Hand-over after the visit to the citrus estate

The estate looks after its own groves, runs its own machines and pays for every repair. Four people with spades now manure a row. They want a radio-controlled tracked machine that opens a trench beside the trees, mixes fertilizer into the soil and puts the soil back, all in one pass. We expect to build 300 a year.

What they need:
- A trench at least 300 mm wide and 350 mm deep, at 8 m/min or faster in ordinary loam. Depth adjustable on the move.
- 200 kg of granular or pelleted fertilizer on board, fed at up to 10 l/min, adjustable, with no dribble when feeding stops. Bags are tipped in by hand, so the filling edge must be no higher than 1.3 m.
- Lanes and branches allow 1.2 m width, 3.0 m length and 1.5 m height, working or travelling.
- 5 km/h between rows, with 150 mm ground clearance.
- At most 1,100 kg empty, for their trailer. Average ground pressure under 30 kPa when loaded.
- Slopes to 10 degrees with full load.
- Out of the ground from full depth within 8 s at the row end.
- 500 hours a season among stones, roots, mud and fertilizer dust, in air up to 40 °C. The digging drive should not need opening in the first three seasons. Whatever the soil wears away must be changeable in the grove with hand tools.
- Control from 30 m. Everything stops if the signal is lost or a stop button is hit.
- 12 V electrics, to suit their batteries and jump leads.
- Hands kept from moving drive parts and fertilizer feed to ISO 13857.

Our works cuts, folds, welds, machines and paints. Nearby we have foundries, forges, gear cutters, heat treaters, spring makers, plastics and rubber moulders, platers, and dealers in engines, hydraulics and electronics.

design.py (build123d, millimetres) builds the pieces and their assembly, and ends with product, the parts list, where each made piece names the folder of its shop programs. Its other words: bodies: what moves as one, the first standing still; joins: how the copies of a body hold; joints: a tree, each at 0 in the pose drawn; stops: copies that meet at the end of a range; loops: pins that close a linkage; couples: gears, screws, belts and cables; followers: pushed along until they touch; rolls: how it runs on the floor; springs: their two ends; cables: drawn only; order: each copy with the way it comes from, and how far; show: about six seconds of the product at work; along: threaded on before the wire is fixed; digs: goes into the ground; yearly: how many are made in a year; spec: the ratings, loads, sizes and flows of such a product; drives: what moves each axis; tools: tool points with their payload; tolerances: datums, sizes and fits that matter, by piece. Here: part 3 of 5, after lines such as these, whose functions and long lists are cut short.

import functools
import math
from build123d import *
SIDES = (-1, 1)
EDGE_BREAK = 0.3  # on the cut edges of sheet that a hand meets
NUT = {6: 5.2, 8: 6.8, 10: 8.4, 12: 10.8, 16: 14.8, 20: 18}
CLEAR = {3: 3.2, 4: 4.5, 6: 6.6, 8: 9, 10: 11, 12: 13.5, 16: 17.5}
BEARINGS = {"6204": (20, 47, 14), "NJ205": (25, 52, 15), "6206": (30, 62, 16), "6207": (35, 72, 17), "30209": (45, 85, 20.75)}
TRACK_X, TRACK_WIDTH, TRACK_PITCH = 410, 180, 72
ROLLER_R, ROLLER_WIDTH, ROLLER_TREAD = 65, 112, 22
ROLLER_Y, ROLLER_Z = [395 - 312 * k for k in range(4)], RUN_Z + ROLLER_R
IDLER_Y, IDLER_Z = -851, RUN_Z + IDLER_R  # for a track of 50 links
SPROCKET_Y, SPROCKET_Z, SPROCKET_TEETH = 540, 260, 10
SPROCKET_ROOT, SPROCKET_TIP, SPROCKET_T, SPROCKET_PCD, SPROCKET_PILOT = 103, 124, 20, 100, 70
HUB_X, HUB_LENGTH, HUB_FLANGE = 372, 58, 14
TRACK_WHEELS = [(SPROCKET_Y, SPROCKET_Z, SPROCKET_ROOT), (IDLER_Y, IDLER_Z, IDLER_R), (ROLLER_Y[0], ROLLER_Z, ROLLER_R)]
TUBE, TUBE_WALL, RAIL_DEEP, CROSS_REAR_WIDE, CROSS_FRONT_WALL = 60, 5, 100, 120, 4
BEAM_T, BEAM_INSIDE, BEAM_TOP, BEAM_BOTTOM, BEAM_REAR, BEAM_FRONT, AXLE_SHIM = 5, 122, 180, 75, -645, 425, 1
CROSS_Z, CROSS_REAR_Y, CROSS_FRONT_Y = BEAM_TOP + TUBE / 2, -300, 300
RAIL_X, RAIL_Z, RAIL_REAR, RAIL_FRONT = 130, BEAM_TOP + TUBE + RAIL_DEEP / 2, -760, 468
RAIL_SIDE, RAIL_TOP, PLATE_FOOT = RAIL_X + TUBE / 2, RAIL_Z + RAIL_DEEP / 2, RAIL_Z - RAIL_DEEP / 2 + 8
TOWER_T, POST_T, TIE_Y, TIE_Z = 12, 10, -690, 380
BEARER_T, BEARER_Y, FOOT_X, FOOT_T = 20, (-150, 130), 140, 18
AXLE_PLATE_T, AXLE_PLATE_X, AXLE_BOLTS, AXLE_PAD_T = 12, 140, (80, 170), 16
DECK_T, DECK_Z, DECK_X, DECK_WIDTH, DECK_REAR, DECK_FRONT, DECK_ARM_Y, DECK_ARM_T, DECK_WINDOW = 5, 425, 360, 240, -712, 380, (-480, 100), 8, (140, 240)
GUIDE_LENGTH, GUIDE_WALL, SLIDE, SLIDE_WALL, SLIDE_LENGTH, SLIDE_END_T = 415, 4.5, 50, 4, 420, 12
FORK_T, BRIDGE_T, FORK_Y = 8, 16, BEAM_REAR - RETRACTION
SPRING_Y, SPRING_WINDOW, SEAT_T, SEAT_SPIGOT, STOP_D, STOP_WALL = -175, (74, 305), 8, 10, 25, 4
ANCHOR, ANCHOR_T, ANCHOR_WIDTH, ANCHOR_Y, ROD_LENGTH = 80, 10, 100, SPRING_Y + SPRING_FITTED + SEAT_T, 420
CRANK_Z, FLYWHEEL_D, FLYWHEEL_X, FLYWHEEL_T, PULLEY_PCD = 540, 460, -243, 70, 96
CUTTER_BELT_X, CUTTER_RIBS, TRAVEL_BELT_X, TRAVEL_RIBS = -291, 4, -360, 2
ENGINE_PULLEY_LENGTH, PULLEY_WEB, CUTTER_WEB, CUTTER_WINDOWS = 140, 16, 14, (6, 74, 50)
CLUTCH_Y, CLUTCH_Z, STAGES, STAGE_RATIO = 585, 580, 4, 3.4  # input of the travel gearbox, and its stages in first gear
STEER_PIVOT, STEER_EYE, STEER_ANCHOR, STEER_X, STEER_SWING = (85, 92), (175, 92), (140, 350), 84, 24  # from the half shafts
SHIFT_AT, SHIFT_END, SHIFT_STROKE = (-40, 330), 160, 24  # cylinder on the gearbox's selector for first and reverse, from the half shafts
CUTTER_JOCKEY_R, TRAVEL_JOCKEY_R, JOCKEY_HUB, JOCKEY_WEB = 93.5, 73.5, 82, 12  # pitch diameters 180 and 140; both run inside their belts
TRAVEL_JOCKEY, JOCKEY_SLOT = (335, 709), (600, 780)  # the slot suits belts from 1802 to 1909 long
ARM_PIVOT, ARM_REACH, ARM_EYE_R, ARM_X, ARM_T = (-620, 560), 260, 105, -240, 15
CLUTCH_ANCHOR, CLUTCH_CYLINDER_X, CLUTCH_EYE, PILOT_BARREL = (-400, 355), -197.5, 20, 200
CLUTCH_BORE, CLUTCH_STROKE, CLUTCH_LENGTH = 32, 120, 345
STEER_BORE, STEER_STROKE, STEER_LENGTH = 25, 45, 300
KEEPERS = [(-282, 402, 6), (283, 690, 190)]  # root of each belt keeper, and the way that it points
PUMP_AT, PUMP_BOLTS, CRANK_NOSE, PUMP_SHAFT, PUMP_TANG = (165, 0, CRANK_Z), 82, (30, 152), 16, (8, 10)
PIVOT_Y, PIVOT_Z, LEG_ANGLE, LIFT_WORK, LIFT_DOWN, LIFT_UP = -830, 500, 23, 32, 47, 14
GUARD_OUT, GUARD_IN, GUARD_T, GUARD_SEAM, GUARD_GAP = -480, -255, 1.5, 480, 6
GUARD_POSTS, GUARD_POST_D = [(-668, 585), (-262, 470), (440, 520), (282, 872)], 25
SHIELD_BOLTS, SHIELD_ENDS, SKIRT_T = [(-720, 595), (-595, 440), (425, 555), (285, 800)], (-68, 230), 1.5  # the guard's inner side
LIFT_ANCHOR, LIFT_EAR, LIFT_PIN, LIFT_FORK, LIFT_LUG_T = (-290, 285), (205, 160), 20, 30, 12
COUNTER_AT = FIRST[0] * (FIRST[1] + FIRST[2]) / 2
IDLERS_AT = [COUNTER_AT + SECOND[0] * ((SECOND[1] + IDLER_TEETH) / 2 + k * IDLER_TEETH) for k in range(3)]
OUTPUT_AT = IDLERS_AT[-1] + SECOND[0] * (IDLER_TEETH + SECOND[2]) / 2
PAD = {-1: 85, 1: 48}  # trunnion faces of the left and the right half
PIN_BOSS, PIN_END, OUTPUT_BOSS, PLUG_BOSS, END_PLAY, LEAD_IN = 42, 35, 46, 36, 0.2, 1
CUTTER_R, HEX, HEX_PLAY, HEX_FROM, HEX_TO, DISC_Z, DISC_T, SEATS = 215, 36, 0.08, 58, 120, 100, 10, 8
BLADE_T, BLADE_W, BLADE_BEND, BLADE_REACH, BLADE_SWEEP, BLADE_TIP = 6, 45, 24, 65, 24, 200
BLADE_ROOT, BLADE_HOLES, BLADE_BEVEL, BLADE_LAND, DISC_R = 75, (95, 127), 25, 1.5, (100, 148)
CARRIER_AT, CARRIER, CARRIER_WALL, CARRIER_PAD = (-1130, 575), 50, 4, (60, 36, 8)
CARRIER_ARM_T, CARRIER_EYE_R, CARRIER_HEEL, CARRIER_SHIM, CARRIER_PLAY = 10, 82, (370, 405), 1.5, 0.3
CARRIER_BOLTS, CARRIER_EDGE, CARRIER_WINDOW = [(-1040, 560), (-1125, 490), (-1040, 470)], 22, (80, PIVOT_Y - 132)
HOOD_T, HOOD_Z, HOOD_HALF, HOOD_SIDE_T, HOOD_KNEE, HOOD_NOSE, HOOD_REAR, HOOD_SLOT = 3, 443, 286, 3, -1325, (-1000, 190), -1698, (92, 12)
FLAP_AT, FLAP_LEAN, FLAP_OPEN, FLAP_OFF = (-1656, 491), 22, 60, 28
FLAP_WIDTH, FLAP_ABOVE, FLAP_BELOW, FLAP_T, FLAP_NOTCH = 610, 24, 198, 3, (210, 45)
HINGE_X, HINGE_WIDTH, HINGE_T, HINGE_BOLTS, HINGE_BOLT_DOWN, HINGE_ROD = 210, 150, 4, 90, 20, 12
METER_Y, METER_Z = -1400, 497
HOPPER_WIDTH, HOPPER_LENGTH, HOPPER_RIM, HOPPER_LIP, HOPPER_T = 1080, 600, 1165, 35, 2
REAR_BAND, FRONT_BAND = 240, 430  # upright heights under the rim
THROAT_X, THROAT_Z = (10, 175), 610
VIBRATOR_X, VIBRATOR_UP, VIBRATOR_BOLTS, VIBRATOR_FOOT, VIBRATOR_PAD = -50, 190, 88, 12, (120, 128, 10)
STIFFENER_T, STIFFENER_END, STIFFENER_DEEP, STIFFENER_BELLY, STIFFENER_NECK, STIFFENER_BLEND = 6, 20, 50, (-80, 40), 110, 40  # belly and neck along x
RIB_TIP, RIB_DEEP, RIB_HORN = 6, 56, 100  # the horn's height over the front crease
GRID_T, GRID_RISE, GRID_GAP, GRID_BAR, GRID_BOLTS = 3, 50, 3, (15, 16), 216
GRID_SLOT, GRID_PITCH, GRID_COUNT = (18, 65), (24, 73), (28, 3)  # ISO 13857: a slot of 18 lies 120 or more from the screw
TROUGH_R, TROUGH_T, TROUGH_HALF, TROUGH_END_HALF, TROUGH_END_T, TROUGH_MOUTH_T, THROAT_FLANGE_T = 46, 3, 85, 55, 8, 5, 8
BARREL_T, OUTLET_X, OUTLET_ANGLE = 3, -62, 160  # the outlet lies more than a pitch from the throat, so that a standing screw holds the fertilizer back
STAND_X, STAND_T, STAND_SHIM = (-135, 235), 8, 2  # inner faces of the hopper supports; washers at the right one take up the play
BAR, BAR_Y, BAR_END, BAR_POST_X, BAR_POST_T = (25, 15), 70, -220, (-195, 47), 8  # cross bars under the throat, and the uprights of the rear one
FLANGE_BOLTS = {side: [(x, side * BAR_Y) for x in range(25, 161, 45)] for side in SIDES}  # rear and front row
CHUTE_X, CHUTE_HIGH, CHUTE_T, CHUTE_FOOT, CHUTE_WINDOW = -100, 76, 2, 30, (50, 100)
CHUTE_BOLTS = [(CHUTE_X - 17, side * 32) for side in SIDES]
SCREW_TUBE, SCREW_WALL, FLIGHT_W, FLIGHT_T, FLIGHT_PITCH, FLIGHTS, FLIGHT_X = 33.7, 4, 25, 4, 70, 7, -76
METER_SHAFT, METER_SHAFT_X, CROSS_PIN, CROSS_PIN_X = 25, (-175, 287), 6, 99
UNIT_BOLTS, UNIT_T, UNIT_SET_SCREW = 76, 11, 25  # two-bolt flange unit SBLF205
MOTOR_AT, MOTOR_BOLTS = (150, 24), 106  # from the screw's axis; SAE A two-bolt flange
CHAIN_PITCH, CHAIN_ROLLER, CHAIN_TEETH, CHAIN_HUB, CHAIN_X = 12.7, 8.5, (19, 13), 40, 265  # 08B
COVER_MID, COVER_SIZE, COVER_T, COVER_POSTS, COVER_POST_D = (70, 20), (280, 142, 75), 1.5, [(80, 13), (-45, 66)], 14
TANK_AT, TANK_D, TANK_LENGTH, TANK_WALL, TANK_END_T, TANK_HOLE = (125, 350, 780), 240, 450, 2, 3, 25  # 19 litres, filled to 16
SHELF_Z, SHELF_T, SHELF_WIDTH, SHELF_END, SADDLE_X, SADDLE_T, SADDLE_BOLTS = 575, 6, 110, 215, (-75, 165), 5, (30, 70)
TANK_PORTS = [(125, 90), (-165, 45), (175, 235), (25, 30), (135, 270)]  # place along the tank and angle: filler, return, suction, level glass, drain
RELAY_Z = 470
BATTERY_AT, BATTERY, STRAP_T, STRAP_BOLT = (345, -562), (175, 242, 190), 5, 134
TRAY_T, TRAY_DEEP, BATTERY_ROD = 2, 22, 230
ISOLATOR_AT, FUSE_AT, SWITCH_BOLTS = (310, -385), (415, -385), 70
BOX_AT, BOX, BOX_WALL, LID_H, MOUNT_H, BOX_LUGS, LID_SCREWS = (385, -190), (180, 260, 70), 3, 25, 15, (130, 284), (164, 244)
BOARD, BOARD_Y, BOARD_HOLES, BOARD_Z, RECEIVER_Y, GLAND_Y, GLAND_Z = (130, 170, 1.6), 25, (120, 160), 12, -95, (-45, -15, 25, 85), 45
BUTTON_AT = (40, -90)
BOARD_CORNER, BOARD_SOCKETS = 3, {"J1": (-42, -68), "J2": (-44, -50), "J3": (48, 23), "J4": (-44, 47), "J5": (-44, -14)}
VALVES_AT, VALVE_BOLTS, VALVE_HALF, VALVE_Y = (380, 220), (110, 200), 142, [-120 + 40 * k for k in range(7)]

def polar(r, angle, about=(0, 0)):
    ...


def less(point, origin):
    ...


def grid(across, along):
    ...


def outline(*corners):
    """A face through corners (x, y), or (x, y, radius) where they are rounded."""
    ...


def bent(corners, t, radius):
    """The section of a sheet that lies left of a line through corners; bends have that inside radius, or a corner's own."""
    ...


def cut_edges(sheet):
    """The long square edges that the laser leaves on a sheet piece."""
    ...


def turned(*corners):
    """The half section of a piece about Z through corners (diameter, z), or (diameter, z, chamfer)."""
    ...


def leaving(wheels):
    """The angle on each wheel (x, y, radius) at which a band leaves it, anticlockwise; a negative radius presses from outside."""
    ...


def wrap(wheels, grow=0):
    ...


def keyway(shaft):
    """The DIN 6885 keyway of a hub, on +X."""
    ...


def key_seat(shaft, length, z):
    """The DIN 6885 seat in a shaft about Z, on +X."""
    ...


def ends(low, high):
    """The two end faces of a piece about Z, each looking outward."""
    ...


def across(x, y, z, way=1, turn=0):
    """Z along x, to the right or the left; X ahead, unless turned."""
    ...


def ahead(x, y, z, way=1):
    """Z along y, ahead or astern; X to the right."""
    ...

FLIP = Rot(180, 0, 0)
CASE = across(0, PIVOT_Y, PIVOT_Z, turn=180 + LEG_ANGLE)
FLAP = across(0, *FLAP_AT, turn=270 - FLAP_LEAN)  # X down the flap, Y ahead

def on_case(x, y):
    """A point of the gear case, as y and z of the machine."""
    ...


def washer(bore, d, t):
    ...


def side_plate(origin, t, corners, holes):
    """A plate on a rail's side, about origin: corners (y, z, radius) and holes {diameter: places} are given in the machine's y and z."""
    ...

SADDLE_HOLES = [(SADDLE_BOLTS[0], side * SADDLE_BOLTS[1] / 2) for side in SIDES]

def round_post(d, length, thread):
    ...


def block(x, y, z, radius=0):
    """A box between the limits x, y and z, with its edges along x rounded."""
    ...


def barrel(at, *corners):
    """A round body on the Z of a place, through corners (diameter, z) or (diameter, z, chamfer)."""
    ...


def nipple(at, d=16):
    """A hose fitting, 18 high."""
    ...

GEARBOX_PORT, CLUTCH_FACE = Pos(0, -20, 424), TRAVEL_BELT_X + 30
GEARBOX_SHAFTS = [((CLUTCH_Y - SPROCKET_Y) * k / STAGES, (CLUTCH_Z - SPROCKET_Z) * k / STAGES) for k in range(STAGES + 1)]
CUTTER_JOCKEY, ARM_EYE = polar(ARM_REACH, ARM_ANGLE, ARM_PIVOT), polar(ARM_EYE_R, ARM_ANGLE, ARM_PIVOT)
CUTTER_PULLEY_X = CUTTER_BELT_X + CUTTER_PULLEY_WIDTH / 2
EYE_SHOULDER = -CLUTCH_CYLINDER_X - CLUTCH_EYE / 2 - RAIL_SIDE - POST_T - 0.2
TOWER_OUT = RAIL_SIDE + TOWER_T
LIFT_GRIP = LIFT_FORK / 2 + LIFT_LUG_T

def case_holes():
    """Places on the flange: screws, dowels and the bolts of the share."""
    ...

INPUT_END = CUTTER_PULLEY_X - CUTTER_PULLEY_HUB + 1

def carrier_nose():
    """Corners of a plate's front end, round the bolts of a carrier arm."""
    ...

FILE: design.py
def make_flap(deburred=True):
    """About its hinge: X runs down it, Z across. It has a lip along the bottom and a notch between the hinges."""
    with BuildPart() as flap:
        extrude(bent([polar(22, -50, (FLAP_BELOW - 14, -FLAP_OFF)), (FLAP_BELOW - 14, -FLAP_OFF), (-FLAP_ABOVE, -FLAP_OFF)], FLAP_T, FLAP_T), amount=FLAP_WIDTH / 2, both=True)
        with BuildSketch(Plane.XZ.offset(FLAP_OFF)):
            with Locations((-FLAP_ABOVE, 0)):
                RectangleRounded(2 * FLAP_NOTCH[1], FLAP_NOTCH[0], 6)
            with Locations(*[(HINGE_BOLT_DOWN, a * HINGE_X + b * HINGE_BOLTS / 2) for a in SIDES for b in SIDES]):
                Circle(CLEAR[10] / 2)
        extrude(amount=FLAP_T, mode=Mode.SUBTRACT)
        if deburred:
            chamfer(cut_edges(flap.part), EDGE_BREAK)
    return flap.part


def make_hinge_bracket():
    half = HINGE_WIDTH / 2
    with BuildPart() as bracket:
        extrude(Plane.YZ.offset(-16) * bent([(20, half), (-FLAP_OFF, half), (-FLAP_OFF, -half), (20, -half)], HINGE_T, HINGE_T), amount=56)
        extrude(outline((-16, -FLAP_OFF), (40, -FLAP_OFF), (40, -6, 6), (8, 16, 14), (-16, 16, 14)), amount=half, both=True, mode=Mode.INTERSECT)
        Cylinder(HINGE_ROD / 2 + 0.15, 2 * HINGE_WIDTH, mode=Mode.SUBTRACT)
        with Locations(*[ahead(HINGE_BOLT_DOWN, -FLAP_OFF, side * HINGE_BOLTS / 2, -1) for side in SIDES]):
            Hole(CLEAR[10] / 2, HINGE_T)
    return bracket.part


HINGE_CLIP = HOOD_HALF + HOOD_SIDE_T - HINGE_X + 0.2


def make_hinge_rod():
    side = [(HINGE_ROD, HINGE_CLIP + 5, 1), (HINGE_ROD, HINGE_CLIP + 1.15), (9, HINGE_CLIP + 1.15), (9, HINGE_CLIP), (HINGE_ROD, HINGE_CLIP)]
    with BuildPart() as rod:
        revolve(turned((0, -HINGE_CLIP - 5), *[(c[0], -c[1], *c[2:]) for c in side], *side[::-1], (0, HINGE_CLIP + 5)), Axis.Z)
    return rod.part


# ---------------------------------------------------------------- meter and hopper

TROUGH_TOP = THROAT_Z - THROAT_FLANGE_T - METER_Z
BAR_FOOT, MOUTH_X, BARREL_END = TROUGH_TOP - TROUGH_T - BAR[1], THROAT_X[0] - TROUGH_MOUTH_T, CHUTE_X + CHUTE_T + 1
HOPPER_HALF = (HOPPER_WIDTH / 2 - HOPPER_T, HOPPER_LENGTH / 2 - HOPPER_T)
REAR_RISE, FRONT_RISE = HOPPER_RIM - REAR_BAND - THROAT_Z, HOPPER_RIM - FRONT_BAND - THROAT_Z
HOPPER_RUN = HOPPER_HALF[1] - TROUGH_R
FRONT_SLOPE = math.degrees(math.atan2(FRONT_RISE, HOPPER_RUN))


def on_front_panel(up, off):
    """A point outside the hopper's front slope, from the screw's axis."""
    return polar(off + HOPPER_T, FRONT_SLOPE - 90, polar(up, FRONT_SLOPE, (TROUGH_R, THROAT_Z - METER_Z)))


HORN_BOLTS = [on_front_panel(up, 35) for up in (160, 220)]
UNIT_HOLES = [(side * UNIT_BOLTS / 2, 0) for side in SIDES]


def hopper_support(nose, holes):
    """About the screw's axis. It stands on the hood and carries the cross bars, and its horn reaches up to the hopper's front."""
    foot = HOOD_Z - METER_Z
    corners = [(-TROUGH_HALF, foot, 0), (MOTOR_AT[0] + 75, foot, 30), *nose, (*on_front_panel(245, 56), 18), (*on_front_panel(245, 14), 18), (*on_front_panel(80, 14), 20),
               (TROUGH_HALF, BAR_FOOT, 0), (-TROUGH_HALF, BAR_FOOT, 0)]
    return side_plate((0, 0), STAND_T, corners, {METER_SHAFT + 5: [(0, 0)], CLEAR[10]: HORN_BOLTS, **holes})


def make_left_hopper_support():
    axis = (METER_Y, METER_Z)
    return hopper_support([(*less(corner, axis), corner[2]) for corner in carrier_nose()], {8: UNIT_HOLES, 90: [MOTOR_AT], CLEAR[12]: [less(bolt, axis) for bolt in CARRIER_BOLTS]})


def make_right_hopper_support():
    bolts, (y, z) = [(MOTOR_AT[0], MOTOR_AT[1] + side * MOTOR_BOLTS / 2) for side in SIDES], less(CARRIER_AT, (METER_Y, METER_Z))
    return hopper_support([(y + 40, z - 35, 30)], {82.8: [MOTOR_AT], CLEAR[12]: bolts, COVER_POST_D + 0.3: COVER_POSTS})


def cross_bar(end):
    """Flat bar; the trough hangs between two of them. Z is x of the machine."""
    with BuildPart() as bar:
        with BuildSketch(Plane.XY.offset(end)):
            Rectangle(*BAR)
        extrude(amount=STAND_X[1] + STAND_T - end)
        with Locations(*[ahead(0, BAR[1] / 2, x) for x, _ in FLANGE_BOLTS[1]]):
            Hole(CLEAR[8] / 2)
    return bar.part


def make_rear_bar():
    return cross_bar(BAR_END)


def make_front_bar():
    return cross_bar(STAND_X[0] - STAND_T)


def make_bar_post():
    with BuildPart() as post:
        with BuildSketch():
            Rectangle(BAR_POST_T, BAR[0])
        extrude(amount=METER_Z + BAR_FOOT - HOOD_Z)
    return post.part


def make_cover_post():
    return round_post(COVER_POST_D, STAND_T + COVER_SIZE[2] - COVER_T, 6)


def make_trough():
    """The upright body of the meter, about the screw's axis: it runs from the throat down to the hood, and the screw lies in its round bottom."""
    wall, top = TROUGH_R, TROUGH_TOP
    with BuildPart() as trough:
        section = bent([(TROUGH_HALF, top), (wall, top), (wall, -wall, wall), (-wall, -wall, wall), (-wall, top), (-TROUGH_HALF, top)], TROUGH_T, TROUGH_T)
        extrude(Plane.YZ.offset(THROAT_X[0]) * section, amount=THROAT_X[1] - THROAT_X[0])
        with Locations(*[(x, y, top) for side in SIDES for x, y in FLANGE_BOLTS[side]]):
            Hole(CLEAR[8] / 2, TROUGH_T)
    return trough.part


def trough_plate(t, holes):
    half, foot = TROUGH_END_HALF, HOOD_Z + 1 - METER_Z
    return side_plate((0, 0), t, [(-half, TROUGH_TOP, 0), (-half, foot, 6), (half, foot, 6), (half, TROUGH_TOP, 0)], holes)


def make_trough_end():
    """It shuts the trough on the right, and carries a bearing."""
    return trough_plate(TROUGH_END_T, {METER_SHAFT + 1: [(0, 0)], 8: UNIT_HOLES})


def make_trough_mouth():
    """The trough's left wall; the screw passes through it into the barrel."""
    return trough_plate(TROUGH_MOUTH_T, {2 * TROUGH_R: [(0, 0)]})


def make_screw_barrel():
    """It leads from the trough to the outlet in its underside. Z is x of the machine."""
    r = TROUGH_R + BARREL_T
    with BuildPart() as tube:
        add(Pos(0, 0, BARREL_END) * washer(2 * TROUGH_R, 2 * r, MOUTH_X - BARREL_END))
        with BuildSketch(Plane.XY.offset(BARREL_END)):
            add(outline((0, 0), *[polar(2 * r, 270 + k * OUTLET_ANGLE / 2) for k in (-1, 0, 1)]))
        extrude(amount=OUTLET_X - BARREL_END, mode=Mode.SUBTRACT)
    return tube.part


def make_chute():
    """Its end wall shuts the barrel, and its sides lead the fertilizer down through the hood's window; z = 0 on the hood."""
    t, axis, r = CHUTE_T, METER_Z - HOOD_Z, TROUGH_R + BARREL_T
    half, rear, front = r + 2 * t + 0.5, MOUTH_X - 1, OUTLET_X + 22
    with BuildPart() as chute:
        extrude(Plane.XZ * bent([(CHUTE_X, axis), (CHUTE_X, t), (CHUTE_X - CHUTE_FOOT, t)], t, t), amount=r, both=True)
        add(barrel(across(CHUTE_X, 0, axis), (2 * r, 0), (2 * r, t)))
        extrude(Plane.XY.offset(3 * t) * bent([(front, half), (CHUTE_X, half), (CHUTE_X, -half), (rear, -half)], t, t), amount=CHUTE_HIGH - 3 * t)
        add([block((CHUTE_X + 3 * t, end), (y, y + t), (0.5, 3 * t)) for end, y in ((rear, -half), (front, half - t))])
        with Locations(across(CHUTE_X, 0, axis, -1)):
            Hole(METER_SHAFT / 2 + 2, t)
        with Locations(*[(*spot, t) for spot in CHUTE_BOLTS]):
            Hole(CLEAR[8] / 2, t)
    return chute.part


def make_screw_tube():
    """Z is x of the machine."""
    with BuildPart() as tube:
        add(Pos(0, 0, CHUTE_X + 6) * washer(SCREW_TUBE - 2 * SCREW_WALL, SCREW_TUBE, THROAT_X[1] - CHUTE_X - 8))
        with Locations((0, 0, CROSS_PIN_X)):
            Cylinder(CROSS_PIN / 2, 2 * SCREW_TUBE, rotation=(90, 0, 0), mode=Mode.SUBTRACT)
    return tube.part


FLIGHT_RADII = [SCREW_TUBE / 2 + 0.15 + out for out in (0, FLIGHT_W)]


def flight_face(r):
    """How far each face of the flight lies from its middle, along the screw."""
    return FLIGHT_T / 2 * math.hypot(1, FLIGHT_PITCH / (2 * math.pi * r))


def make_flight():
    """Half a turn of the screw: a sector of a ring, pressed to the pitch."""
    with BuildPart() as flight:
        with BuildLine():
            Helix(FLIGHT_PITCH, FLIGHT_PITCH / 2, FLIGHT_RADII[0])
        with BuildSketch(Plane.XZ):
            add(outline(*[(r, side * flight_face(r)) for side in SIDES for r in FLIGHT_RADII[::-side]]))
        sweep(is_frenet=True)
    return flight.part


METER_KEY = (20, CHAIN_X + 8)


def make_meter_shaft():
    """Z is x of the machine."""
    with BuildPart() as shaft:
        Cylinder(METER_SHAFT / 2, METER_SHAFT_X[1] - METER_SHAFT_X[0], align=(Align.CENTER, Align.CENTER, Align.MIN))
        extrude(key_seat(METER_SHAFT, METER_KEY[0], METER_KEY[1] - METER_SHAFT_X[0]), amount=10, mode=Mode.SUBTRACT)
        with Locations((0, 0, CROSS_PIN_X - METER_SHAFT_X[0])):
            Cylinder(CROSS_PIN / 2, 2 * METER_SHAFT, rotation=(90, 0, 0), mode=Mode.SUBTRACT)
    return shaft.part


def make_bearing_flange():
    with BuildPart() as flange:
        extrude(wrap([(*UNIT_HOLES[1], 9.5), (0, 0, 34), (*UNIT_HOLES[0], 9.5), (0, 0, 34)]), amount=UNIT_T)
        add(barrel(Pos(), (59, 0), (58, 20, 2)))
        with Locations((0, 0, 20)):
            Hole(34.1 / 2)
        add(barrel(Pos(), (44.1, 3.9), (44.1, 16.1)), mode=Mode.SUBTRACT)
        with Locations(*[(*spot, UNIT_T) for spot in UNIT_HOLES]):
            Hole(10 / 2)
    return flange.part


def make_bearing_insert():
    with BuildPart() as insert:
        revolve(turned((METER_SHAFT + 0.02, 2.5, 0.5), (34, 2.5), (34, 4), (44, 4), (44, 16), (34, 16), (34, 21), (37, 21), (37, 29.5), (METER_SHAFT + 0.02, 29.5, 0.5)), Axis.Z)
        with Locations(ahead(0, 19, UNIT_SET_SCREW)):
            Hole(6 / 2, 10)
    return insert.part


def pitch_radius(teeth):
    return CHAIN_PITCH / 2 / math.sin(math.pi / teeth)


def chain_sprocket(teeth):
    """08B with a finished bore; z = 0 amid the teeth."""
    with BuildPart() as sprocket:
        with BuildSketch():
            Circle(pitch_radius(teeth) + 2.5)
            with PolarLocations(pitch_radius(teeth), teeth):
                Circle(CHAIN_ROLLER / 2, mode=Mode.SUBTRACT)
        extrude(amount=3.6, both=True)
        add(barrel(Pos(), (CHAIN_HUB, 0), (CHAIN_HUB, 22, 1)))
        with Locations((0, 0, 22)):
            Hole(METER_SHAFT / 2 + 0.01)
        extrude(keyway(METER_SHAFT), amount=22, both=True, mode=Mode.SUBTRACT)
        with Locations(ahead(0, CHAIN_HUB / 2 + 0.5, 14)):
            Hole(6 / 2, 14)
    return sprocket.part


CHAIN_WHEELS = [(0, 0, pitch_radius(CHAIN_TEETH[0])), (*MOTOR_AT, pitch_radius(CHAIN_TEETH[1]))]


def make_chain():
    """Its two rows of side plates and the band of pins between them."""
    with BuildPart() as chain:
        for z in (-7, 3.9):
            extrude(Plane.XY.offset(z) * (wrap(CHAIN_WHEELS, 5.9) - wrap(CHAIN_WHEELS, -5.9)), amount=3.1)
        extrude(wrap(CHAIN_WHEELS, 5.9) - wrap(CHAIN_WHEELS, 2.6), amount=3.9, both=True)
    return chain.part


MOTOR_LENGTH, MOTOR_FLANGE = 160, 14
MOTOR_PORTS = [across(43, 0, -60), ahead(0, 43, -80)]


def make_feed_motor():
    """z = 0 on its flange; the shaft points to +Z."""
    with BuildPart() as motor:
        extrude(wrap([(0, MOTOR_BOLTS / 2, 13), (0, 0, 46), (0, -MOTOR_BOLTS / 2, 13), (0, 0, 46)]), amount=-MOTOR_FLANGE)
        add(barrel(Pos(), (88, -MOTOR_LENGTH, 4), (88, -135), (92, -135), (92, -112), (86, -112), (86, -48), (68, -40), (68, 0), (82.5, 0), (82.5, 6, 1)))
        add([nipple(port, 14) for port in MOTOR_PORTS])
        with Locations((0, 0, 6)):
            Hole(METER_SHAFT / 2 + 0.03, 70)
        with Locations(*[(0, side * MOTOR_BOLTS / 2, 0) for side in SIDES]):
            Hole(CLEAR[12] / 2, MOTOR_FLANGE)
    return motor.part


def make_feed_motor_shaft():
    with BuildPart() as shaft:
        add(barrel(Pos(), (METER_SHAFT, -63.9), (METER_SHAFT, 6.1), (32, 6.1), (32, 14), (METER_SHAFT, 14), (METER_SHAFT, METER_SHAFT_X[1] - STAND_X[1], 1)))
        extrude(key_seat(METER_SHAFT, METER_KEY[0], METER_KEY[1] - STAND_X[1]), amount=10, mode=Mode.SUBTRACT)
    return shaft.part


def folded_tray(length, width, deep, t):
    """Four walls folded from a floor; z = 0 at the open side."""
    walls = lambda half: bent([(half, 0), (half, deep), (-half, deep), (-half, 0)], t, t)
    with BuildPart() as tray:
        extrude(Plane.XZ * walls(length / 2), amount=width / 2 - 2 * t - 0.5, both=True)
        extrude(Plane.YZ * walls(width / 2), amount=length / 2 - 2 * t - 0.5, both=True)
    return tray.part


def make_chain_cover(deburred=True):
    with BuildPart() as cover:
        add(folded_tray(*COVER_SIZE, COVER_T))
        with Locations(*[(*less(spot, COVER_MID), COVER_SIZE[2]) for spot in COVER_POSTS]):
            Hole(CLEAR[6] / 2, COVER_T)
        if deburred:
            chamfer(cut_edges(cover.part), EDGE_BREAK)
    return cover.part


def make_throat_flange():
    """It follows the feet of the hopper's four slopes."""
    (_, left), (_, right) = hopper_corners()[:2]
    edge = lambda side, rear, front: [(rear + side * 20, -TROUGH_HALF, 4), (rear + side * 20, -TROUGH_R, 20), (front + side * 12, TROUGH_R - 6, 20), (front + side * 12, TROUGH_HALF, 4)]
    with BuildPart() as flange:
        with BuildSketch():
            add(outline(*edge(1, THROAT_X[1], right[0]), *edge(-1, THROAT_X[0], left[0])[::-1]))
            with Locations((sum(THROAT_X) / 2, 0)):
                RectangleRounded(THROAT_X[1] - THROAT_X[0], 2 * TROUGH_R, 2, mode=Mode.SUBTRACT)
            with Locations(*FLANGE_BOLTS[-1]):
                Circle(CLEAR[8] / 2, mode=Mode.SUBTRACT)
            with Locations(*FLANGE_BOLTS[1]):
                Circle(8 / 2, mode=Mode.SUBTRACT)
        extrude(amount=THROAT_FLANGE_T)
    return flange.part


def hopper_corners():
    """Inside the hopper, from the throat's level, clockwise from front left: where each hip starts on the crease, and where it ends on the throat."""
    (x, y), fall = HOPPER_HALF, (REAR_RISE - FRONT_RISE) / (2 * HOPPER_HALF[1])
    share = (FRONT_RISE + fall * (y - TROUGH_R)) / (FRONT_RISE + fall * (y + TROUGH_R))  # each side slope is one plane
    front = [side * x + (rear - side * x) * share for side, rear in zip(SIDES, THROAT_X)]
    return [((-x, y, FRONT_RISE), (front[0], TROUGH_R, 0)), ((x, y, FRONT_RISE), (front[1], TROUGH_R, 0)),
            ((x, -y, REAR_RISE), (THROAT_X[1], -TROUGH_R, 0)), ((-x, -y, REAR_RISE), (THROAT_X[0], -TROUGH_R, 0))]


def hopper_wall(k):
    """The inner face of the front (0), right, rear or left wall, at the throat's level; Y points out."""
    return Rot(0, 0, -90 * k) * Pos(0, HOPPER_HALF[(k + 1) % 2])

def hopper_panel(k, deburred):
    """Slope, upright band and inward lip of one wall."""
    t, radius, gap, relief = HOPPER_T, 3, 0.1, 4
    half, top, lip = HOPPER_HALF[k % 2] - gap, HOPPER_RIM - THROAT_Z - t, HOPPER_LIP - t
    hips = [[(hopper_wall(k).inverse() * Pos(*spot)).position for spot in hopper_corners()[(k + end) % 4]] for end in (0, 1)]
    (start, foot), (end, _) = hips
    along = (end - start).normalized()
    crease = Plane(start, x_dir=along, z_dir=along.cross(Vector(0, 1, 0)))
    down = crease.to_local_coords(foot)
    slope = math.atan2(-down.Z, -down.Y)
    back = radius * math.tan(math.pi / 4 - slope / 2)
    downhill = Plane(crease.location * Plane((0, 0, 0), x_dir=(1, 0, 0), z_dir=(0, math.sin(slope), -math.cos(slope))).location)
    edges = []
    for side, (high, low) in zip(SIDES, hips):
        high, low, lifted = downhill.to_local_coords(high), downhill.to_local_coords(low), 1 + t * downhill.z_dir.Z / high.Z
        edges.append([high + (low - high) * share - Vector(side * gap, 0) for share in (back / low.Y, lifted)])
    with BuildPart() as panel:
        extrude(downhill * outline(*[(p.X, p.Y) for p in edges[0] + edges[1][::-1]]), amount=t)
        fold = bent([(0, back), (0, 0), (-back * math.cos(slope), -back * math.sin(slope))], t, radius)
        extrude(crease.location * (Plane.YZ.offset(relief) * fold), amount=(end - start).length - 2 * relief, dir=along)
        hem = [(x, start.Z + ((x - start.X) * along.Z + back) / along.X) for x in (-half, half)]
        extrude(Plane.XZ * outline(*hem, (half, top - radius), (-half, top - radius)), amount=t, dir=(0, 1, 0))
        extrude(Plane.YZ * bent([(-radius, top), (0, top), (0, top - radius)], t, radius), amount=half - radius, both=True)
        extrude(Plane.XY.offset(top) * outline((radius - half, -radius), (lip - half, -lip), (half - lip, -lip), (half - radius, -radius)), amount=t)
        if deburred:
            chamfer(cut_edges(panel.part), EDGE_BREAK)
    return panel.part


def make_hopper_front(deburred=True):
    return hopper_panel(0, deburred)


def make_hopper_right(deburred=True):
    return hopper_panel(1, deburred)


def make_hopper_rear(deburred=True):
    return hopper_panel(2, deburred)


def make_hopper_left(deburred=True):
    return hopper_panel(3, deburred)


RIB_X = (STAND_X[0] + STAND_T / 2, STAND_X[1] - STAND_SHIM - STAND_T / 2)  # inner faces of the hopper ribs


def make_hopper_rib():
    """It stiffens the front slope and takes the bolts of a support; its horn runs round the crease and carries the upright band."""
    crease = math.hypot(HOPPER_RUN, FRONT_RISE) + HOPPER_T * math.tan(math.radians(45 - FRONT_SLOPE / 2))
    y, z = on_front_panel(crease, 0)
    with BuildPart() as rib:
        with BuildSketch():
            add(outline(on_front_panel(80, 0), on_front_panel(80, RIB_TIP), (*on_front_panel(135, RIB_DEEP), 15), (*on_front_panel(crease, RIB_DEEP), 30),
                        (y + RIB_TIP, z + RIB_HORN), (y, z + RIB_HORN), (y, z, 3)))
        extrude(amount=STAND_T / 2)
        with Locations(*[(*spot, STAND_T / 2) for spot in HORN_BOLTS]):
            Hole(CLEAR[10] / 2)
    return rib.part


VIBRATOR_HOLES = [(0, side * VIBRATOR_BOLTS / 2) for side in SIDES]
VIBRATOR_PORTS = [across(72, side * 13, 42) for side in SIDES]  # outlet and inlet


def make_vibrator_pad():
    """It seats the vibrator on the front slope, between the two stiffeners."""
    with BuildPart() as pad:
        with BuildSketch():
            Rectangle(*VIBRATOR_PAD[:2])
            with Locations(*VIBRATOR_HOLES):
                Circle(8 / 2, mode=Mode.SUBTRACT)
        extrude(amount=VIBRATOR_PAD[2])
    return pad.part


def make_slope_stiffener():
    """On edge across the front slope, it carries the vibrator's force from the pad to both ribs; the hoses pass its neck. X is x of the machine."""
    left, right = RIB_X
    with BuildPart() as stiffener:
        with BuildSketch():
            add(outline((left, 0), (right, 0), (right, STIFFENER_END), (STIFFENER_NECK, STIFFENER_END, STIFFENER_BLEND),
                        *[(x, STIFFENER_DEEP, STIFFENER_BLEND) for x in STIFFENER_BELLY[::-1]], (left, STIFFENER_END)))
        extrude(amount=STIFFENER_T)
    return stiffener.part


def make_vibrator():
    """The feed motor's return oil drives it, so that it shakes the load down the flatter slopes only while the screw turns."""
    with BuildPart() as vibrator:
        add([block((-30, 30), (-56, 56), (0, VIBRATOR_FOOT)), block((-30, 30), (-22, 22), (0, 42)), barrel(across(0, 0, 42), (60, -32, 3), (60, 32, 3)), block((30, 72), (-25, 25), (20, 64), 6)])
        add([nipple(port, 14) for port in VIBRATOR_PORTS])
        with Locations(*[(*spot, VIBRATOR_FOOT) for spot in VIBRATOR_HOLES]):
            Hole(CLEAR[8] / 2, VIBRATOR_FOOT)
    return vibrator.part


def funnel(rise):
    """The corners inside the hopper, so far above the throat, clockwise from front left."""
    return [tuple(low[k] + (high[k] - low[k]) * rise / high[2] for k in (0, 1)) for high, low in hopper_corners()]


def funnel_y(rise):
    """The rear and the front slope, so far above the throat."""
    return funnel(rise)[2][1], funnel(rise)[0][1]


GRID_AT = (sum(THROAT_X) / 2, round(sum(funnel_y(GRID_RISE)) / 2))
GRID_HOLES = grid(GRID_BOLTS, 2 * GRID_PITCH[1])


def make_grid_bar():
    """It is welded across the hopper, with its ends cut to the slopes."""
    t, high = GRID_BAR
    corners = [(y - GRID_AT[1], z) for z, order in ((0, 1), (high, -1)) for y in funnel_y(GRID_RISE - high + z)[::order]]
    with BuildPart() as bar:
        extrude(Plane.YZ * outline(*corners), amount=t / 2, both=True)
        with Locations(*[(0, side * GRID_PITCH[1], high) for side in SIDES]):
            Hole(8 / 2)
    return bar.part


def make_hopper_grid():
    """It keeps hands and stones from the screw."""
    walls = outline(*[less(corner, GRID_AT) for corner in funnel(GRID_RISE)])
    plate, field = [offset(walls, -inset, kind=Kind.INTERSECTION).face() for inset in (GRID_GAP, GRID_GAP + 5)]
    slots = [place for place in GridLocations(*GRID_PITCH, *GRID_COUNT)
             if abs(abs(place.position.X) - GRID_BOLTS / 2) > 1 and all(field.is_inside(place.position + Vector(corner)) for corner in grid(*GRID_SLOT))]
    with BuildPart() as sieve:
        with BuildSketch() as sheet:
            add(plate)
            fillet(sheet.vertices(), 6)
            with Locations(*slots):
                RectangleRounded(*GRID_SLOT, 4, mode=Mode.SUBTRACT)
            with Locations(*GRID_HOLES):
                Circle(CLEAR[8] / 2, mode=Mode.SUBTRACT)
        extrude(amount=GRID_T)
    return sieve.part


# ---------------------------------------------------------------- hydraulics and electrics

TANK_HALF = TANK_LENGTH / 2 - TANK_END_T


def tank_port(k):
    along, angle = TANK_PORTS[k]
    return Plane((*polar(TANK_D / 2, angle), along), x_dir=(0, 0, 1), z_dir=(*polar(1, angle), 0)).location


def make_tank_shell():
    with BuildPart() as shell:
        add(Pos(0, 0, -TANK_HALF) * washer(TANK_D - 2 * TANK_WALL, TANK_D, 2 * TANK_HALF))
        with Locations(*[tank_port(k) * Pos(0, 0, 1) for k in range(len(TANK_PORTS))]):
            Hole(TANK_HOLE / 2, 12)
    return shell.part


def make_tank_end():
    with BuildPart() as end:
        Cylinder(TANK_D / 2, TANK_END_T, align=(Align.CENTER, Align.CENTER, Align.MIN))
    return end.part


def make_tank_saddle():
    """A foot under the tank; z = 0 on the shelf."""
    half, axis = SHELF_WIDTH / 2, TANK_AT[2] - SHELF_Z
    with BuildPart() as saddle:
        extrude(Plane.XZ * bent([(0, axis), (0, 0), (SADDLE_BOLTS[0] + 18, 0)], SADDLE_T, SADDLE_T), amount=TANK_D / 2, both=True)
        extrude(Plane.YZ * outline((-half, 0), (half, 0), (half, 25), (85, 95, 20), (85, 112), (-85, 112), (-85, 95, 20), (-half, 25)), amount=TANK_D, mode=Mode.INTERSECT)
        with Locations((0, 0, axis)):
            Cylinder(TANK_D / 2, 4 * SADDLE_T, rotation=(0, 90, 0), mode=Mode.SUBTRACT)
        with Locations(*[(*spot, SADDLE_T) for spot in SADDLE_HOLES]):
            Hole(CLEAR[10] / 2, SADDLE_T)
    return saddle.part


def make_tank_socket():
    with BuildPart() as socket:
        revolve(turned((20, -4), (TANK_HOLE - 0.6, -4, 0.5), (TANK_HOLE - 0.6, 0), (34, 0), (34, 26, 1), (20, 26)), Axis.Z)
    return socket.part


def tank_fitting(*corners):
    with BuildPart() as fitting:
        add(barrel(Pos(), (20, -14, 1), (20, 0), *corners))
    return fitting.part


def make_filler_cap():
    return tank_fitting((30, 0), (30, 8), (48, 8), (48, 34, 6))


FILTER_PORT = across(33, 0, 30)


def make_return_filter():
    with BuildPart() as strainer:
        add([tank_fitting((32, 0), (32, 8), (66, 8), (66, 54, 6)), nipple(FILTER_PORT)])
    return strainer.part


def make_suction_strainer():
    return tank_fitting((30, 0), (30, 12), (22, 12), (22, 30))


def make_level_glass():
    return tank_fitting((30, 0), (30, 8, 1), (20, 8), (16, 11))


def make_drain_plug():
    with BuildPart() as plug:
        add(tank_fitting((25, 0), (25, 4, 0.5)))
        with BuildSketch(Plane.XY.offset(4)):
            RegularPolygon(5, 6, major_radius=False)
        extrude(amount=-7.5, mode=Mode.SUBTRACT)
    return plug.part


PUMP_INLET, PUMP_OUTLET = across(38, 0, 60), Pos(-18, 0, 96)


def make_pump():
    """z = 0 on its flange."""
    with BuildPart() as pump:
        extrude(wrap([(0, PUMP_BOLTS / 2, 13), (0, 0, 34), (0, -PUMP_BOLTS / 2, 13), (0, 0, 34)]), amount=12)
        add([barrel(Pos(), (49.95, -8, 1), (49.95, 0)), block((-38, 38), (-28, 28), (12, 96), 8), nipple(PUMP_INLET, 22), nipple(PUMP_OUTLET)])
        with Locations(*[(0, side * PUMP_BOLTS / 2, 12) for side in SIDES]):
            Hole(CLEAR[10] / 2, 12)
        with Locations(Pos(0, 0, -8) * FLIP):
            Hole(PUMP_SHAFT / 2 + 0.03, 78.2)
    return pump.part


def make_pump_shaft():
    """Its tang lies in the crankshaft's slot; z = 0 on the pump's flange."""
    shoulder = CRANK_NOSE[1] - PUMP_AT[0]
    with BuildPart() as shaft:
        add(barrel(Pos(), (PUMP_SHAFT, shoulder - PUMP_TANG[1] + 1, 1), (PUMP_SHAFT, 70)))
        with BuildSketch(Plane.XY.offset(shoulder)):
            Circle(PUMP_SHAFT)
            Rectangle(PUMP_TANG[0] - 0.1, 3 * PUMP_SHAFT, mode=Mode.SUBTRACT)
        extrude(amount=-PUMP_TANG[1], mode=Mode.SUBTRACT)
    return shaft.part


VALVE_PORTS = [across(-40, y, z, -1) for k, y in enumerate(VALVE_Y) for z in (48, 76)[:2 if k < 2 else 1]]
VALVE_INLET, VALVE_OUTLET = ahead(20, -VALVE_HALF, 60, -1), ahead(20, VALVE_HALF, 60)
VALVE_PLUG = ahead(0, -VALVE_HALF, 149, -1)


def make_valve_bank():
    """Inlet with relief, flow control and pilot supply, then lift, feed, cutter clutch, travel clutch, left and right steering, and reverse. A plug rail joins its eight coils."""
    coils = [(side * 20, VALVE_Y[0]) for side in SIDES] + [(0, y) for y in VALVE_Y[1:]]
    with BuildPart() as bank:
        add([block((-half, half), (-VALVE_HALF, VALVE_HALF), z) for half, z in ((68, (0, 8)), (40, (8, 92)), (11, (140, 158)))])
        add([barrel(Pos(x, y, 90), (24, 0), (24, 8), (36, 8), (36, 52, 2), (16, 52), (16, 62)) for x, y in coils])
        add([nipple(port, 14) for port in VALVE_PORTS] + [nipple(VALVE_INLET), nipple(VALVE_OUTLET)])
        with Locations(*[(x, y, 8) for x, y in grid(*VALVE_BOLTS)]):
            Hole(CLEAR[8] / 2, 8)
    return bank.part


BATTERY_POLES = {side: Pos(-55, side * 95, BATTERY[2] + 20) for side in SIDES}  # minus and plus


def make_battery():
    width, length, high = BATTERY
    with BuildPart() as battery:
        add(block((-width / 2, width / 2), (-length / 2, length / 2), (0, high)))
        chamfer(battery.edges(), 2.5)
        add([block((side * width / 2 - 3, side * width / 2 + 3), (y - 18, y + 18), (30, high - 35)) for side in SIDES for y in (-88, -44, 0, 44, 88)], mode=Mode.SUBTRACT)
        add([block((x - 14, x + 14), (-length / 2 - 3, -length / 2 + 3), (30, high - 35)) for x in (-54, -18, 18, 54)], mode=Mode.SUBTRACT)
        add([barrel(pole, (26, -22), (26, -16), (18, -16), (17, 0)) for pole in BATTERY_POLES.values()])
    return battery.part


def make_battery_tray():
    return folded_tray(BATTERY[0] + 2 * TRAY_T + 1, BATTERY[1] + 2 * TRAY_T + 1, TRAY_DEEP, TRAY_T)


def make_battery_bar(deburred=True):
    with BuildPart() as bar:
        with BuildSketch():
            RectangleRounded(2 * STRAP_BOLT + 30, 36, 10)
            with GridLocations(2 * STRAP_BOLT, 0, 2, 1):
                Circle(CLEAR[8] / 2, mode=Mode.SUBTRACT)
        extrude(amount=STRAP_T)
        if deburred:
            chamfer(cut_edges(bar.part), EDGE_BREAK)
    return bar.part


UNIT_STUDS = {side: Pos(0, side * 28, 52) for side in SIDES}


def surface_unit(*top):
    with BuildPart() as unit:
        add([block((-43, 43), (-16, 16), (0, 5)), block((-25, 25), (-36, 36), (0, 40), 3), *top, *[barrel(stud, (13, -13), (13, -6), (8, -6), (8, 0)) for stud in UNIT_STUDS.values()]])
        with Locations(*[(side * SWITCH_BOLTS / 2, 0, 5) for side in SIDES]):
            Hole(CLEAR[6] / 2, 5)
    return unit.part


def make_isolator():
    return surface_unit(barrel(Pos(), (36, 38), (34, 52)), block((-20, 20), (-5, 5), (50, 70), 3))


def make_fuse_holder():
    return surface_unit(block((-18, 18), (-10, 10), (38, 50), 3))


RELAY_PLUG = ahead(0, 36, 20)


def make_start_relay():
    return surface_unit(nipple(RELAY_PLUG, 12))


def make_rubber_mount():
    with BuildPart() as mount:
        add(barrel(Pos(), (6, -8, 0.6), (6, 0), (20, 0), (20, MOUNT_H)))
        with Locations((0, 0, MOUNT_H)):
            Hole(6 / 2, 8)
    return mount.part


RECEIVER_SCREWS = [(-40 + side * 30, RECEIVER_Y) for side in SIDES]
BOARD_FIXINGS = [(side * BOARD_HOLES[0] / 2, row * BOARD_HOLES[1] / 2) for side in SIDES for row in (-1, 0, 1)]
BOARD_SCREWS = [(x, BOARD_Y + y) for x, y in BOARD_FIXINGS]


def enclosure(high, floor):
    """Walls with a post in each corner, and a floor between the two heights of floor."""
    with BuildPart() as shell:
        with BuildSketch():
            RectangleRounded(*BOX[:2], 8)
            RectangleRounded(BOX[0] - 2 * BOX_WALL, BOX[1] - 2 * BOX_WALL, 5, mode=Mode.SUBTRACT)
            with Locations(*grid(*LID_SCREWS)):
                Circle(7)
        extrude(amount=high)
        with BuildSketch(Plane.XY.offset(floor[0])):
            RectangleRounded(*BOX[:2], 8)
        extrude(amount=floor[1] - floor[0])
    return shell.part


def make_control_box():
    with BuildPart() as box:
        add(enclosure(BOX[2], (0, 4)))
        with BuildSketch():
            with GridLocations(BOX_LUGS[0], 0, 2, 1):
                SlotCenterToCenter(BOX_LUGS[1], 22, rotation=90)
            with Locations(*grid(*BOX_LUGS)):
                Circle(CLEAR[6] / 2, mode=Mode.SUBTRACT)
        extrude(amount=4)
        add([barrel(Pos(*spot), (7, 2), (7, BOARD_Z)) for spot in BOARD_SCREWS + RECEIVER_SCREWS])
        with Locations(*[(*spot, BOARD_Z) for spot in BOARD_SCREWS + RECEIVER_SCREWS]):
            Hole(3 / 2, 8)
        with Locations(*[(*spot, BOX[2]) for spot in grid(*LID_SCREWS)]):
            Hole(4 / 2, 14)
        with Locations(*[across(-BOX[0] / 2, y, GLAND_Z, -1) for y in GLAND_Y]):
            Hole(16.2 / 2, BOX_WALL)
    return box.part


def make_box_lid():
    with BuildPart() as lid:
        add(enclosure(LID_H, (LID_H - BOX_WALL, LID_H)))
        with Locations(*[(*spot, LID_H) for spot in grid(*LID_SCREWS)]):
            Hole(CLEAR[4] / 2)
        with Locations((*BUTTON_AT, LID_H)):
            Hole(22.3 / 2)
    return lid.part


def make_stop_button():
    with BuildPart() as button:
        add(barrel(Pos(), (20, -42), (20, -16), (22, -16), (22, 0), (30, 0), (30, 10), (20, 10), (20, 18), (40, 18), (40, 25), (26, 31)))
    return button.part


def make_gland():
    with BuildPart() as gland:
        with BuildSketch():
            RegularPolygon(9.5, 6, major_radius=False)
        extrude(amount=3.5)
        add(barrel(Pos(), (16, -8), (16, 3.5), (15.2, 3.5), (15.2, 5.5), (21.2, 5.5), (21.2, 19), (15.2, 25)))
        Hole(9.4 / 2)
    return gland.part


def thin_nut(d, flats, high):
    with BuildPart() as nut:
        with BuildSketch():
            RegularPolygon(flats / 2, 6, major_radius=False)
            Circle(d / 2, mode=Mode.SUBTRACT)
        extrude(amount=high)
    return nut.part


def make_receiver():
    with BuildPart() as receiver:
        add([block((-35, 35), (-10, 10), (0, 2)), block((-25, 25), (-18, 18), (0, 18), 2), barrel(Pos(-15, 0), (7, 16), (7, 62, 1))])
        with Locations(*[(side * 30, 0, 2) for side in SIDES]):
            Hole(CLEAR[3] / 2, 2)
    return receiver.part


def make_driver_board():
    with BuildPart() as board:
        with BuildSketch():
            RectangleRounded(*BOARD[:2], BOARD_CORNER)
            with Locations(*BOARD_FIXINGS):
                Circle(CLEAR[3] / 2, mode=Mode.SUBTRACT)
        extrude(amount=BOARD[2])
    return board.part


# ---------------------------------------------------------------- where the copies lie

def lying(x, y, z, turn=0):
    return Pos(x, y, z) * Rot(0, 0, turn)


def on(places, *spots):
    return [place * spot for place in places for spot in spots]


def up(*heights):
    return [Pos(0, 0, z) for z in heights]


def spots(points, z=0, turn=Rot()):
    return [Pos(x, y, z) * turn for x, y in points]


def bolt_circle(pcd, count, z=0):
    return spots([polar(pcd / 2, k * 360 / count) for k in range(count)], z)


def aimed(x, start, end):
    """At start, with Z toward end and X to the right."""
    return Plane((x, *start), x_dir=(1, 0, 0), z_dir=(0, *less(end, start))).location


def plates(inner, t, y, z):
    """Two like plates, each with a face at that distance from the middle."""
    return [across(-inner - t, y, z), across(inner, y, z)]


TRACKS = [side * TRACK_X for side in SIDES]
ROLLERS = [across(x, y, ROLLER_Z) for x in TRACKS for y in ROLLER_Y]
IDLERS = [across(x, IDLER_Y, IDLER_Z) for x in TRACKS]
JOCKEYS = [across(CUTTER_BELT_X, *CUTTER_JOCKEY), across(TRAVEL_BELT_X, *TRAVEL_JOCKEY)]
HUBS = [across(side * HUB_X, SPROCKET_Y, SPROCKET_Z, side, side * leaving(TRACK_WHEELS)[-1]) for side in SIDES]
RODS = [ahead(x, 0, CROSS_Z) for x in TRACKS]
SLIDE_END_Y = FORK_Y + SLIDE_LENGTH
ENGINE, FLYWHEEL = Pos(0, 0, CRANK_Z), across(FLYWHEEL_X, 0, CRANK_Z, -1)
HOUSINGS = [across(side * TOWER_OUT, PIVOT_Y, PIVOT_Z, side, 90 - 90 * side) for side in SIDES]
TRUNNIONS = [CASE * at for at in ends(-PAD[-1], PAD[1])]
COUNTER, OUTPUT, GEAR_PINS = CASE * Pos(COUNTER_AT, 0), CASE * Pos(OUTPUT_AT, 0), [CASE * Pos(x, 0) for x in IDLERS_AT]
ROTORS = [OUTPUT * FLIP, OUTPUT * Rot(0, 0, 60)]  # a flat of the hexagon apart, so that the blades strike in turn
CASE_SCREWS, CASE_DOWELS, SHARE_BOLTS = case_holes()
CYLINDER, CLUTCH = aimed(0, LIFT_ANCHOR, on_case(*LIFT_EAR)), aimed(CLUTCH_CYLINDER_X, CLUTCH_ANCHOR, ARM_EYE) * Rot(0, 0, 180)
LIFT_PINS = [across(-LIFT_GRIP, *LIFT_ANCHOR), across(-LIFT_GRIP, *on_case(*LIFT_EAR))]
TRANSMISSION = Pos(0, SPROCKET_Y, SPROCKET_Z)
STEERING = [TRANSMISSION * aimed(side * (STEER_X + EYE_SHOULDER + 0.2 + CLUTCH_EYE / 2), STEER_ANCHOR, STEER_EYE) * Rot(0, 0, 180) for side in SIDES]
CLUTCH_OUT = CLUTCH_LENGTH - math.dist(CLUTCH_ANCHOR, ARM_EYE)  # stroke left as the cutter belt stretches
STEER_OUT = STEER_LENGTH - math.dist(STEER_ANCHOR, STEER_EYE)  # stroke left in the steering cylinders
STEER_STUDS = [TRANSMISSION * across(side * STEER_X, *stud, side) for side in SIDES for stud in (STEER_ANCHOR, STEER_EYE)]
EYE_STUDS = [across(-RAIL_SIDE - POST_T, *CLUTCH_ANCHOR, -1), across(ARM_X + ARM_T, *ARM_EYE)]
ARM, KEEPER_ROOTS = across(ARM_X, *ARM_PIVOT), [across(-RAIL_SIDE - POST_T, y, z, -1, -angle) for y, z, angle in KEEPERS]
CAPS = on([OUTPUT], *ends(-OUTPUT_BOSS, OUTPUT_BOSS))
HINGES = [FLAP * Pos(0, 0, side * HINGE_X) for side in SIDES]
HINGE_HOLES = [ahead(HINGE_BOLT_DOWN, -FLAP_OFF - FLAP_T, side * HINGE_BOLTS / 2, -1) for side in SIDES]
METER = across(0, METER_Y, METER_Z)
SUPPORTS = [METER * Pos(0, 0, STAND_X[0] - STAND_T), METER * Pos(0, 0, STAND_X[1])]
UNITS, COVER = [SUPPORTS[0] * FLIP, METER * Pos(0, 0, THROAT_X[1] + TROUGH_END_T)], SUPPORTS[1] * Pos(0, 0, STAND_T)
MOTOR = SUPPORTS[1] * Pos(*MOTOR_AT)
CHAIN_SPROCKETS = on([METER], *spots([(0, 0), MOTOR_AT], CHAIN_X))
CHUTE, CARRIER_X = Pos(0, METER_Y, HOOD_Z), STAND_T - STAND_X[0] + CARRIER_SHIM  # inner faces of the carrier arms
THROAT = Pos(0, METER_Y, THROAT_Z)
SIEVE = THROAT * Pos(*GRID_AT, GRID_RISE)
VIBRATOR = Pos(0, METER_Y, METER_Z) * aimed(VIBRATOR_X, *[on_front_panel(VIBRATOR_UP, VIBRATOR_PAD[2] + off) for off in (0, 1)])
TANK, SADDLES = across(*TANK_AT), [Pos(x, TANK_AT[1], SHELF_Z) for x in SADDLE_X]
SOCKETS = [TANK * tank_port(k) for k in range(len(TANK_PORTS))]
TANK_FITTINGS = ("Filler cap", "Return filter", "Suction strainer", "Level glass", "Drain plug")
PUMP, RELAY, CONTROLS = across(*PUMP_AT), across(RAIL_SIDE, TANK_AT[1], RELAY_Z, -1), Pos(*BOX_AT, DECK_Z + MOUNT_H)
GLANDS = [CONTROLS * across(-BOX[0] / 2, y, GLAND_Z, -1) for y in GLAND_Y]
LID = CONTROLS * Pos(0, 0, BOX[2])


def blade_places(hand):
    """Four blades of one hand on each rotor, on the face of the disc that looks the way they are bent."""
    places = []
    for side, first in zip(SIDES, (0, 60)):
        outer = side == hand
        places += [OUTPUT * Rot(0, 0, first + (2 * k + outer) * 360 / SEATS - BLADE_SWEEP) * Pos(0, 0, side * (DISC_Z + DISC_T * outer)) for k in range(SEATS // 2)]
    return places


BLADE_BOLTS = [blade * Pos(*polar(radius, BLADE_SWEEP), hand * BLADE_T) * Rot(90 - 90 * hand, 0, BLADE_SWEEP * hand)
               for half in (0, 1) for hand in SIDES for blade in blade_places(hand)[4 * half:4 * half + 4] for radius in BLADE_HOLES]


def nuts(bolts, grip):
    return on(bolts, Pos(0, 0, -grip) * FLIP)


AT = {
    # frame
    "Track beam": [Pos(x, 0, BEAM_TOP) for x in TRACKS],
    "Slide guide": [ahead(x, BEAM_REAR + GUIDE_LENGTH / 2, CROSS_Z) for x in TRACKS],
    "Rear cross member": [across(0, CROSS_REAR_Y, CROSS_Z)],
    "Front cross member": [across(0, CROSS_FRONT_Y, CROSS_Z)],
    "Rail": [ahead(side * RAIL_X, (RAIL_REAR + RAIL_FRONT) / 2, RAIL_Z) for side in SIDES],
    "Tower": plates(RAIL_SIDE, TOWER_T, PIVOT_Y, PIVOT_Z),
    "Tower tie": [across(0, TIE_Y, TIE_Z)],
    "Front post": plates(RAIL_SIDE, POST_T, *TRAVEL_JOCKEY)[:1],
    "Tank post": plates(RAIL_SIDE, POST_T, TANK_AT[1], RELAY_Z)[1:],
    "Tank shelf": [Pos(0, TANK_AT[1], SHELF_Z - SHELF_T)],
    "Clutch post": plates(RAIL_SIDE, POST_T, *CLUTCH_ANCHOR)[:1],
    "Guard post": [across(-RAIL_SIDE, y, z, -1) for y, z in GUARD_POSTS],
    "Engine bearer": [Pos(0, y, RAIL_TOP) for y in BEARER_Y],
    "Axle plate": [ahead(side * AXLE_PLATE_X, RAIL_FRONT, RAIL_Z) for side in SIDES],
    "Lift lug": plates(LIFT_FORK / 2, LIFT_LUG_T, *LIFT_ANCHOR),
    "Deck arm": [ahead(RAIL_SIDE, y + DECK_ARM_T / 2, RAIL_Z, -1) for y in DECK_ARM_Y],
    "Deck": [Pos(DECK_X, 0, DECK_Z)],
    "Arm stud": [across(-TOWER_OUT, *ARM_PIVOT, -1)],
    "Eye stud": EYE_STUDS,
    "Flywheel skirt": [Pos(GUARD_IN - SKIRT_T, 0, BEAM_TOP + TUBE)],
    # running gear
    "Rubber track": [across(x, 0, 0) for x in TRACKS],
    "Track roller": ROLLERS,
    "Idler": IDLERS,
    "Wheel axle": ROLLERS + IDLERS,
    "Axle collar": on(ROLLERS + IDLERS, *ends(-ROLLER_WIDTH / 2, ROLLER_WIDTH / 2)),
    "Axle shim": on(ROLLERS + IDLERS, *ends(AXLE_SHIM - BEAM_INSIDE / 2, BEAM_INSIDE / 2 - AXLE_SHIM)),
    "Wheel bearing": on(ROLLERS + IDLERS, *ends(BEARINGS["6204"][2] - ROLLER_WIDTH / 2, ROLLER_WIDTH / 2 - BEARINGS["6204"][2]))
    + on(JOCKEYS, *ends(BEARINGS["6204"][2] - JOCKEY_HUB / 2, JOCKEY_HUB / 2 - BEARINGS["6204"][2])),
    "Axle bolt": on(ROLLERS, *ends(-BEAM_INSIDE / 2 - BEAM_T, BEAM_INSIDE / 2 + BEAM_T)) + on(IDLERS, *ends(-BEAM_INSIDE / 2 - FORK_T, BEAM_INSIDE / 2 + FORK_T)),
    "Fork cheek": [Pos(x, 0) * place for x in TRACKS for place in plates(BEAM_INSIDE / 2, FORK_T, IDLER_Y, IDLER_Z)],
    "Fork bridge": [ahead(x, FORK_Y - BRIDGE_T, CROSS_Z) for x in TRACKS],
    "Fork slide": on(RODS, *up(FORK_Y + SLIDE_LENGTH / 2)),
    "Slide end": on(RODS, *up(SLIDE_END_Y)),
    "Tension rod": on(RODS, *up(SLIDE_END_Y + ROD_LENGTH)),
    "Rod nut": on(RODS, *up(SLIDE_END_Y + SLIDE_END_T, SPRING_Y - SEAT_T - NUT[16])),
    "Stop nut": on(RODS, *up(ANCHOR_Y + ANCHOR_T)),
    "Spring seat": on(RODS, *ends(ANCHOR_Y, SPRING_Y - SEAT_T)[::-1]),
    "Recoil spring": on(RODS, *up(SPRING_Y)),
    "Recoil stop": on(RODS, *up(SPRING_Y + SEAT_SPIGOT)),
    "Spring anchor": [Pos(x, ANCHOR_Y, BEAM_TOP) for x in TRACKS],
    "Sprocket hub": HUBS,
    "Track sprocket": on(HUBS, *up(TRACK_X - SPROCKET_T / 2 - HUB_X)),
    "Sprocket bolt": on(HUBS, *bolt_circle(SPROCKET_PCD, 5, TRACK_X + SPROCKET_T / 2 - HUB_X)),
    "Hub washer": on(HUBS, *up(HUB_LENGTH)),
    "Hub nut": on(HUBS, *up(HUB_LENGTH + 6)),
    # engine, travel gearbox and belts
    "Diesel engine": [ENGINE], "Crankshaft": [FLYWHEEL], "Fuel tank": [ENGINE], "Radiator": [ENGINE], "Air cleaner": [ENGINE], "Silencer": [ENGINE], "Starter": [ENGINE],
    "Engine bolt": spots([(side * FOOT_X, y) for side in SIDES for y in BEARER_Y], RAIL_TOP + BEARER_T + FOOT_T),
    "Travel gearbox": [TRANSMISSION],
    "Gearbox shaft": [TRANSMISSION * across(0, *GEARBOX_SHAFTS[k], (-1) ** k) for k in range(1, STAGES)],
    "Steering lever": [TRANSMISSION * across(side * STEER_X, *STEER_PIVOT, side) for side in SIDES],
    "Reverse selector": [TRANSMISSION * across(0, *SHIFT_AT)],
    "Half shaft": HUBS,
    "Travel clutch": [across(CLUTCH_FACE, CLUTCH_Y, CLUTCH_Z, -1)],
    "Gearbox bolt": [ahead(side * AXLE_PLATE_X + x, RAIL_FRONT + AXLE_PLATE_T + AXLE_PAD_T, RAIL_Z + z) for side in SIDES for x, z in grid(*AXLE_BOLTS)],
    "Engine pulley": [FLYWHEEL],
    "Pulley bolt": on([FLYWHEEL], *bolt_circle(PULLEY_PCD, 4, PULLEY_WEB)),
    "Cutter pulley": [CASE * Pos(0, 0, CUTTER_PULLEY_X) * FLIP],
    "Pulley washer": [CASE * Pos(0, 0, INPUT_END - 1) * FLIP],
    "Pulley end bolt": [CASE * Pos(0, 0, INPUT_END - 5) * FLIP],
    "Cutter belt": [across(CUTTER_BELT_X, 0, 0)],
    "Travel belt": [across(TRAVEL_BELT_X, 0, 0)],
    "Cutter jockey": JOCKEYS[:1], "Travel jockey": JOCKEYS[1:],
    "Jockey spacer": on(JOCKEYS, *up(BEARINGS["6204"][2] - JOCKEY_HUB / 2)),
    "Clutch axle": [across(ARM_X, *CUTTER_JOCKEY, -1)],
    "Travel jockey axle": [across(-RAIL_SIDE - POST_T, *TRAVEL_JOCKEY, -1)],
    "Jockey bolt": [across(ARM_X + ARM_T, *CUTTER_JOCKEY), across(2.5 - RAIL_SIDE, *TRAVEL_JOCKEY)],
    "Slot washer": [across(-RAIL_SIDE, *TRAVEL_JOCKEY)],
    "Jockey washer": on(JOCKEYS, Pos(0, 0, -JOCKEY_HUB / 2) * FLIP),
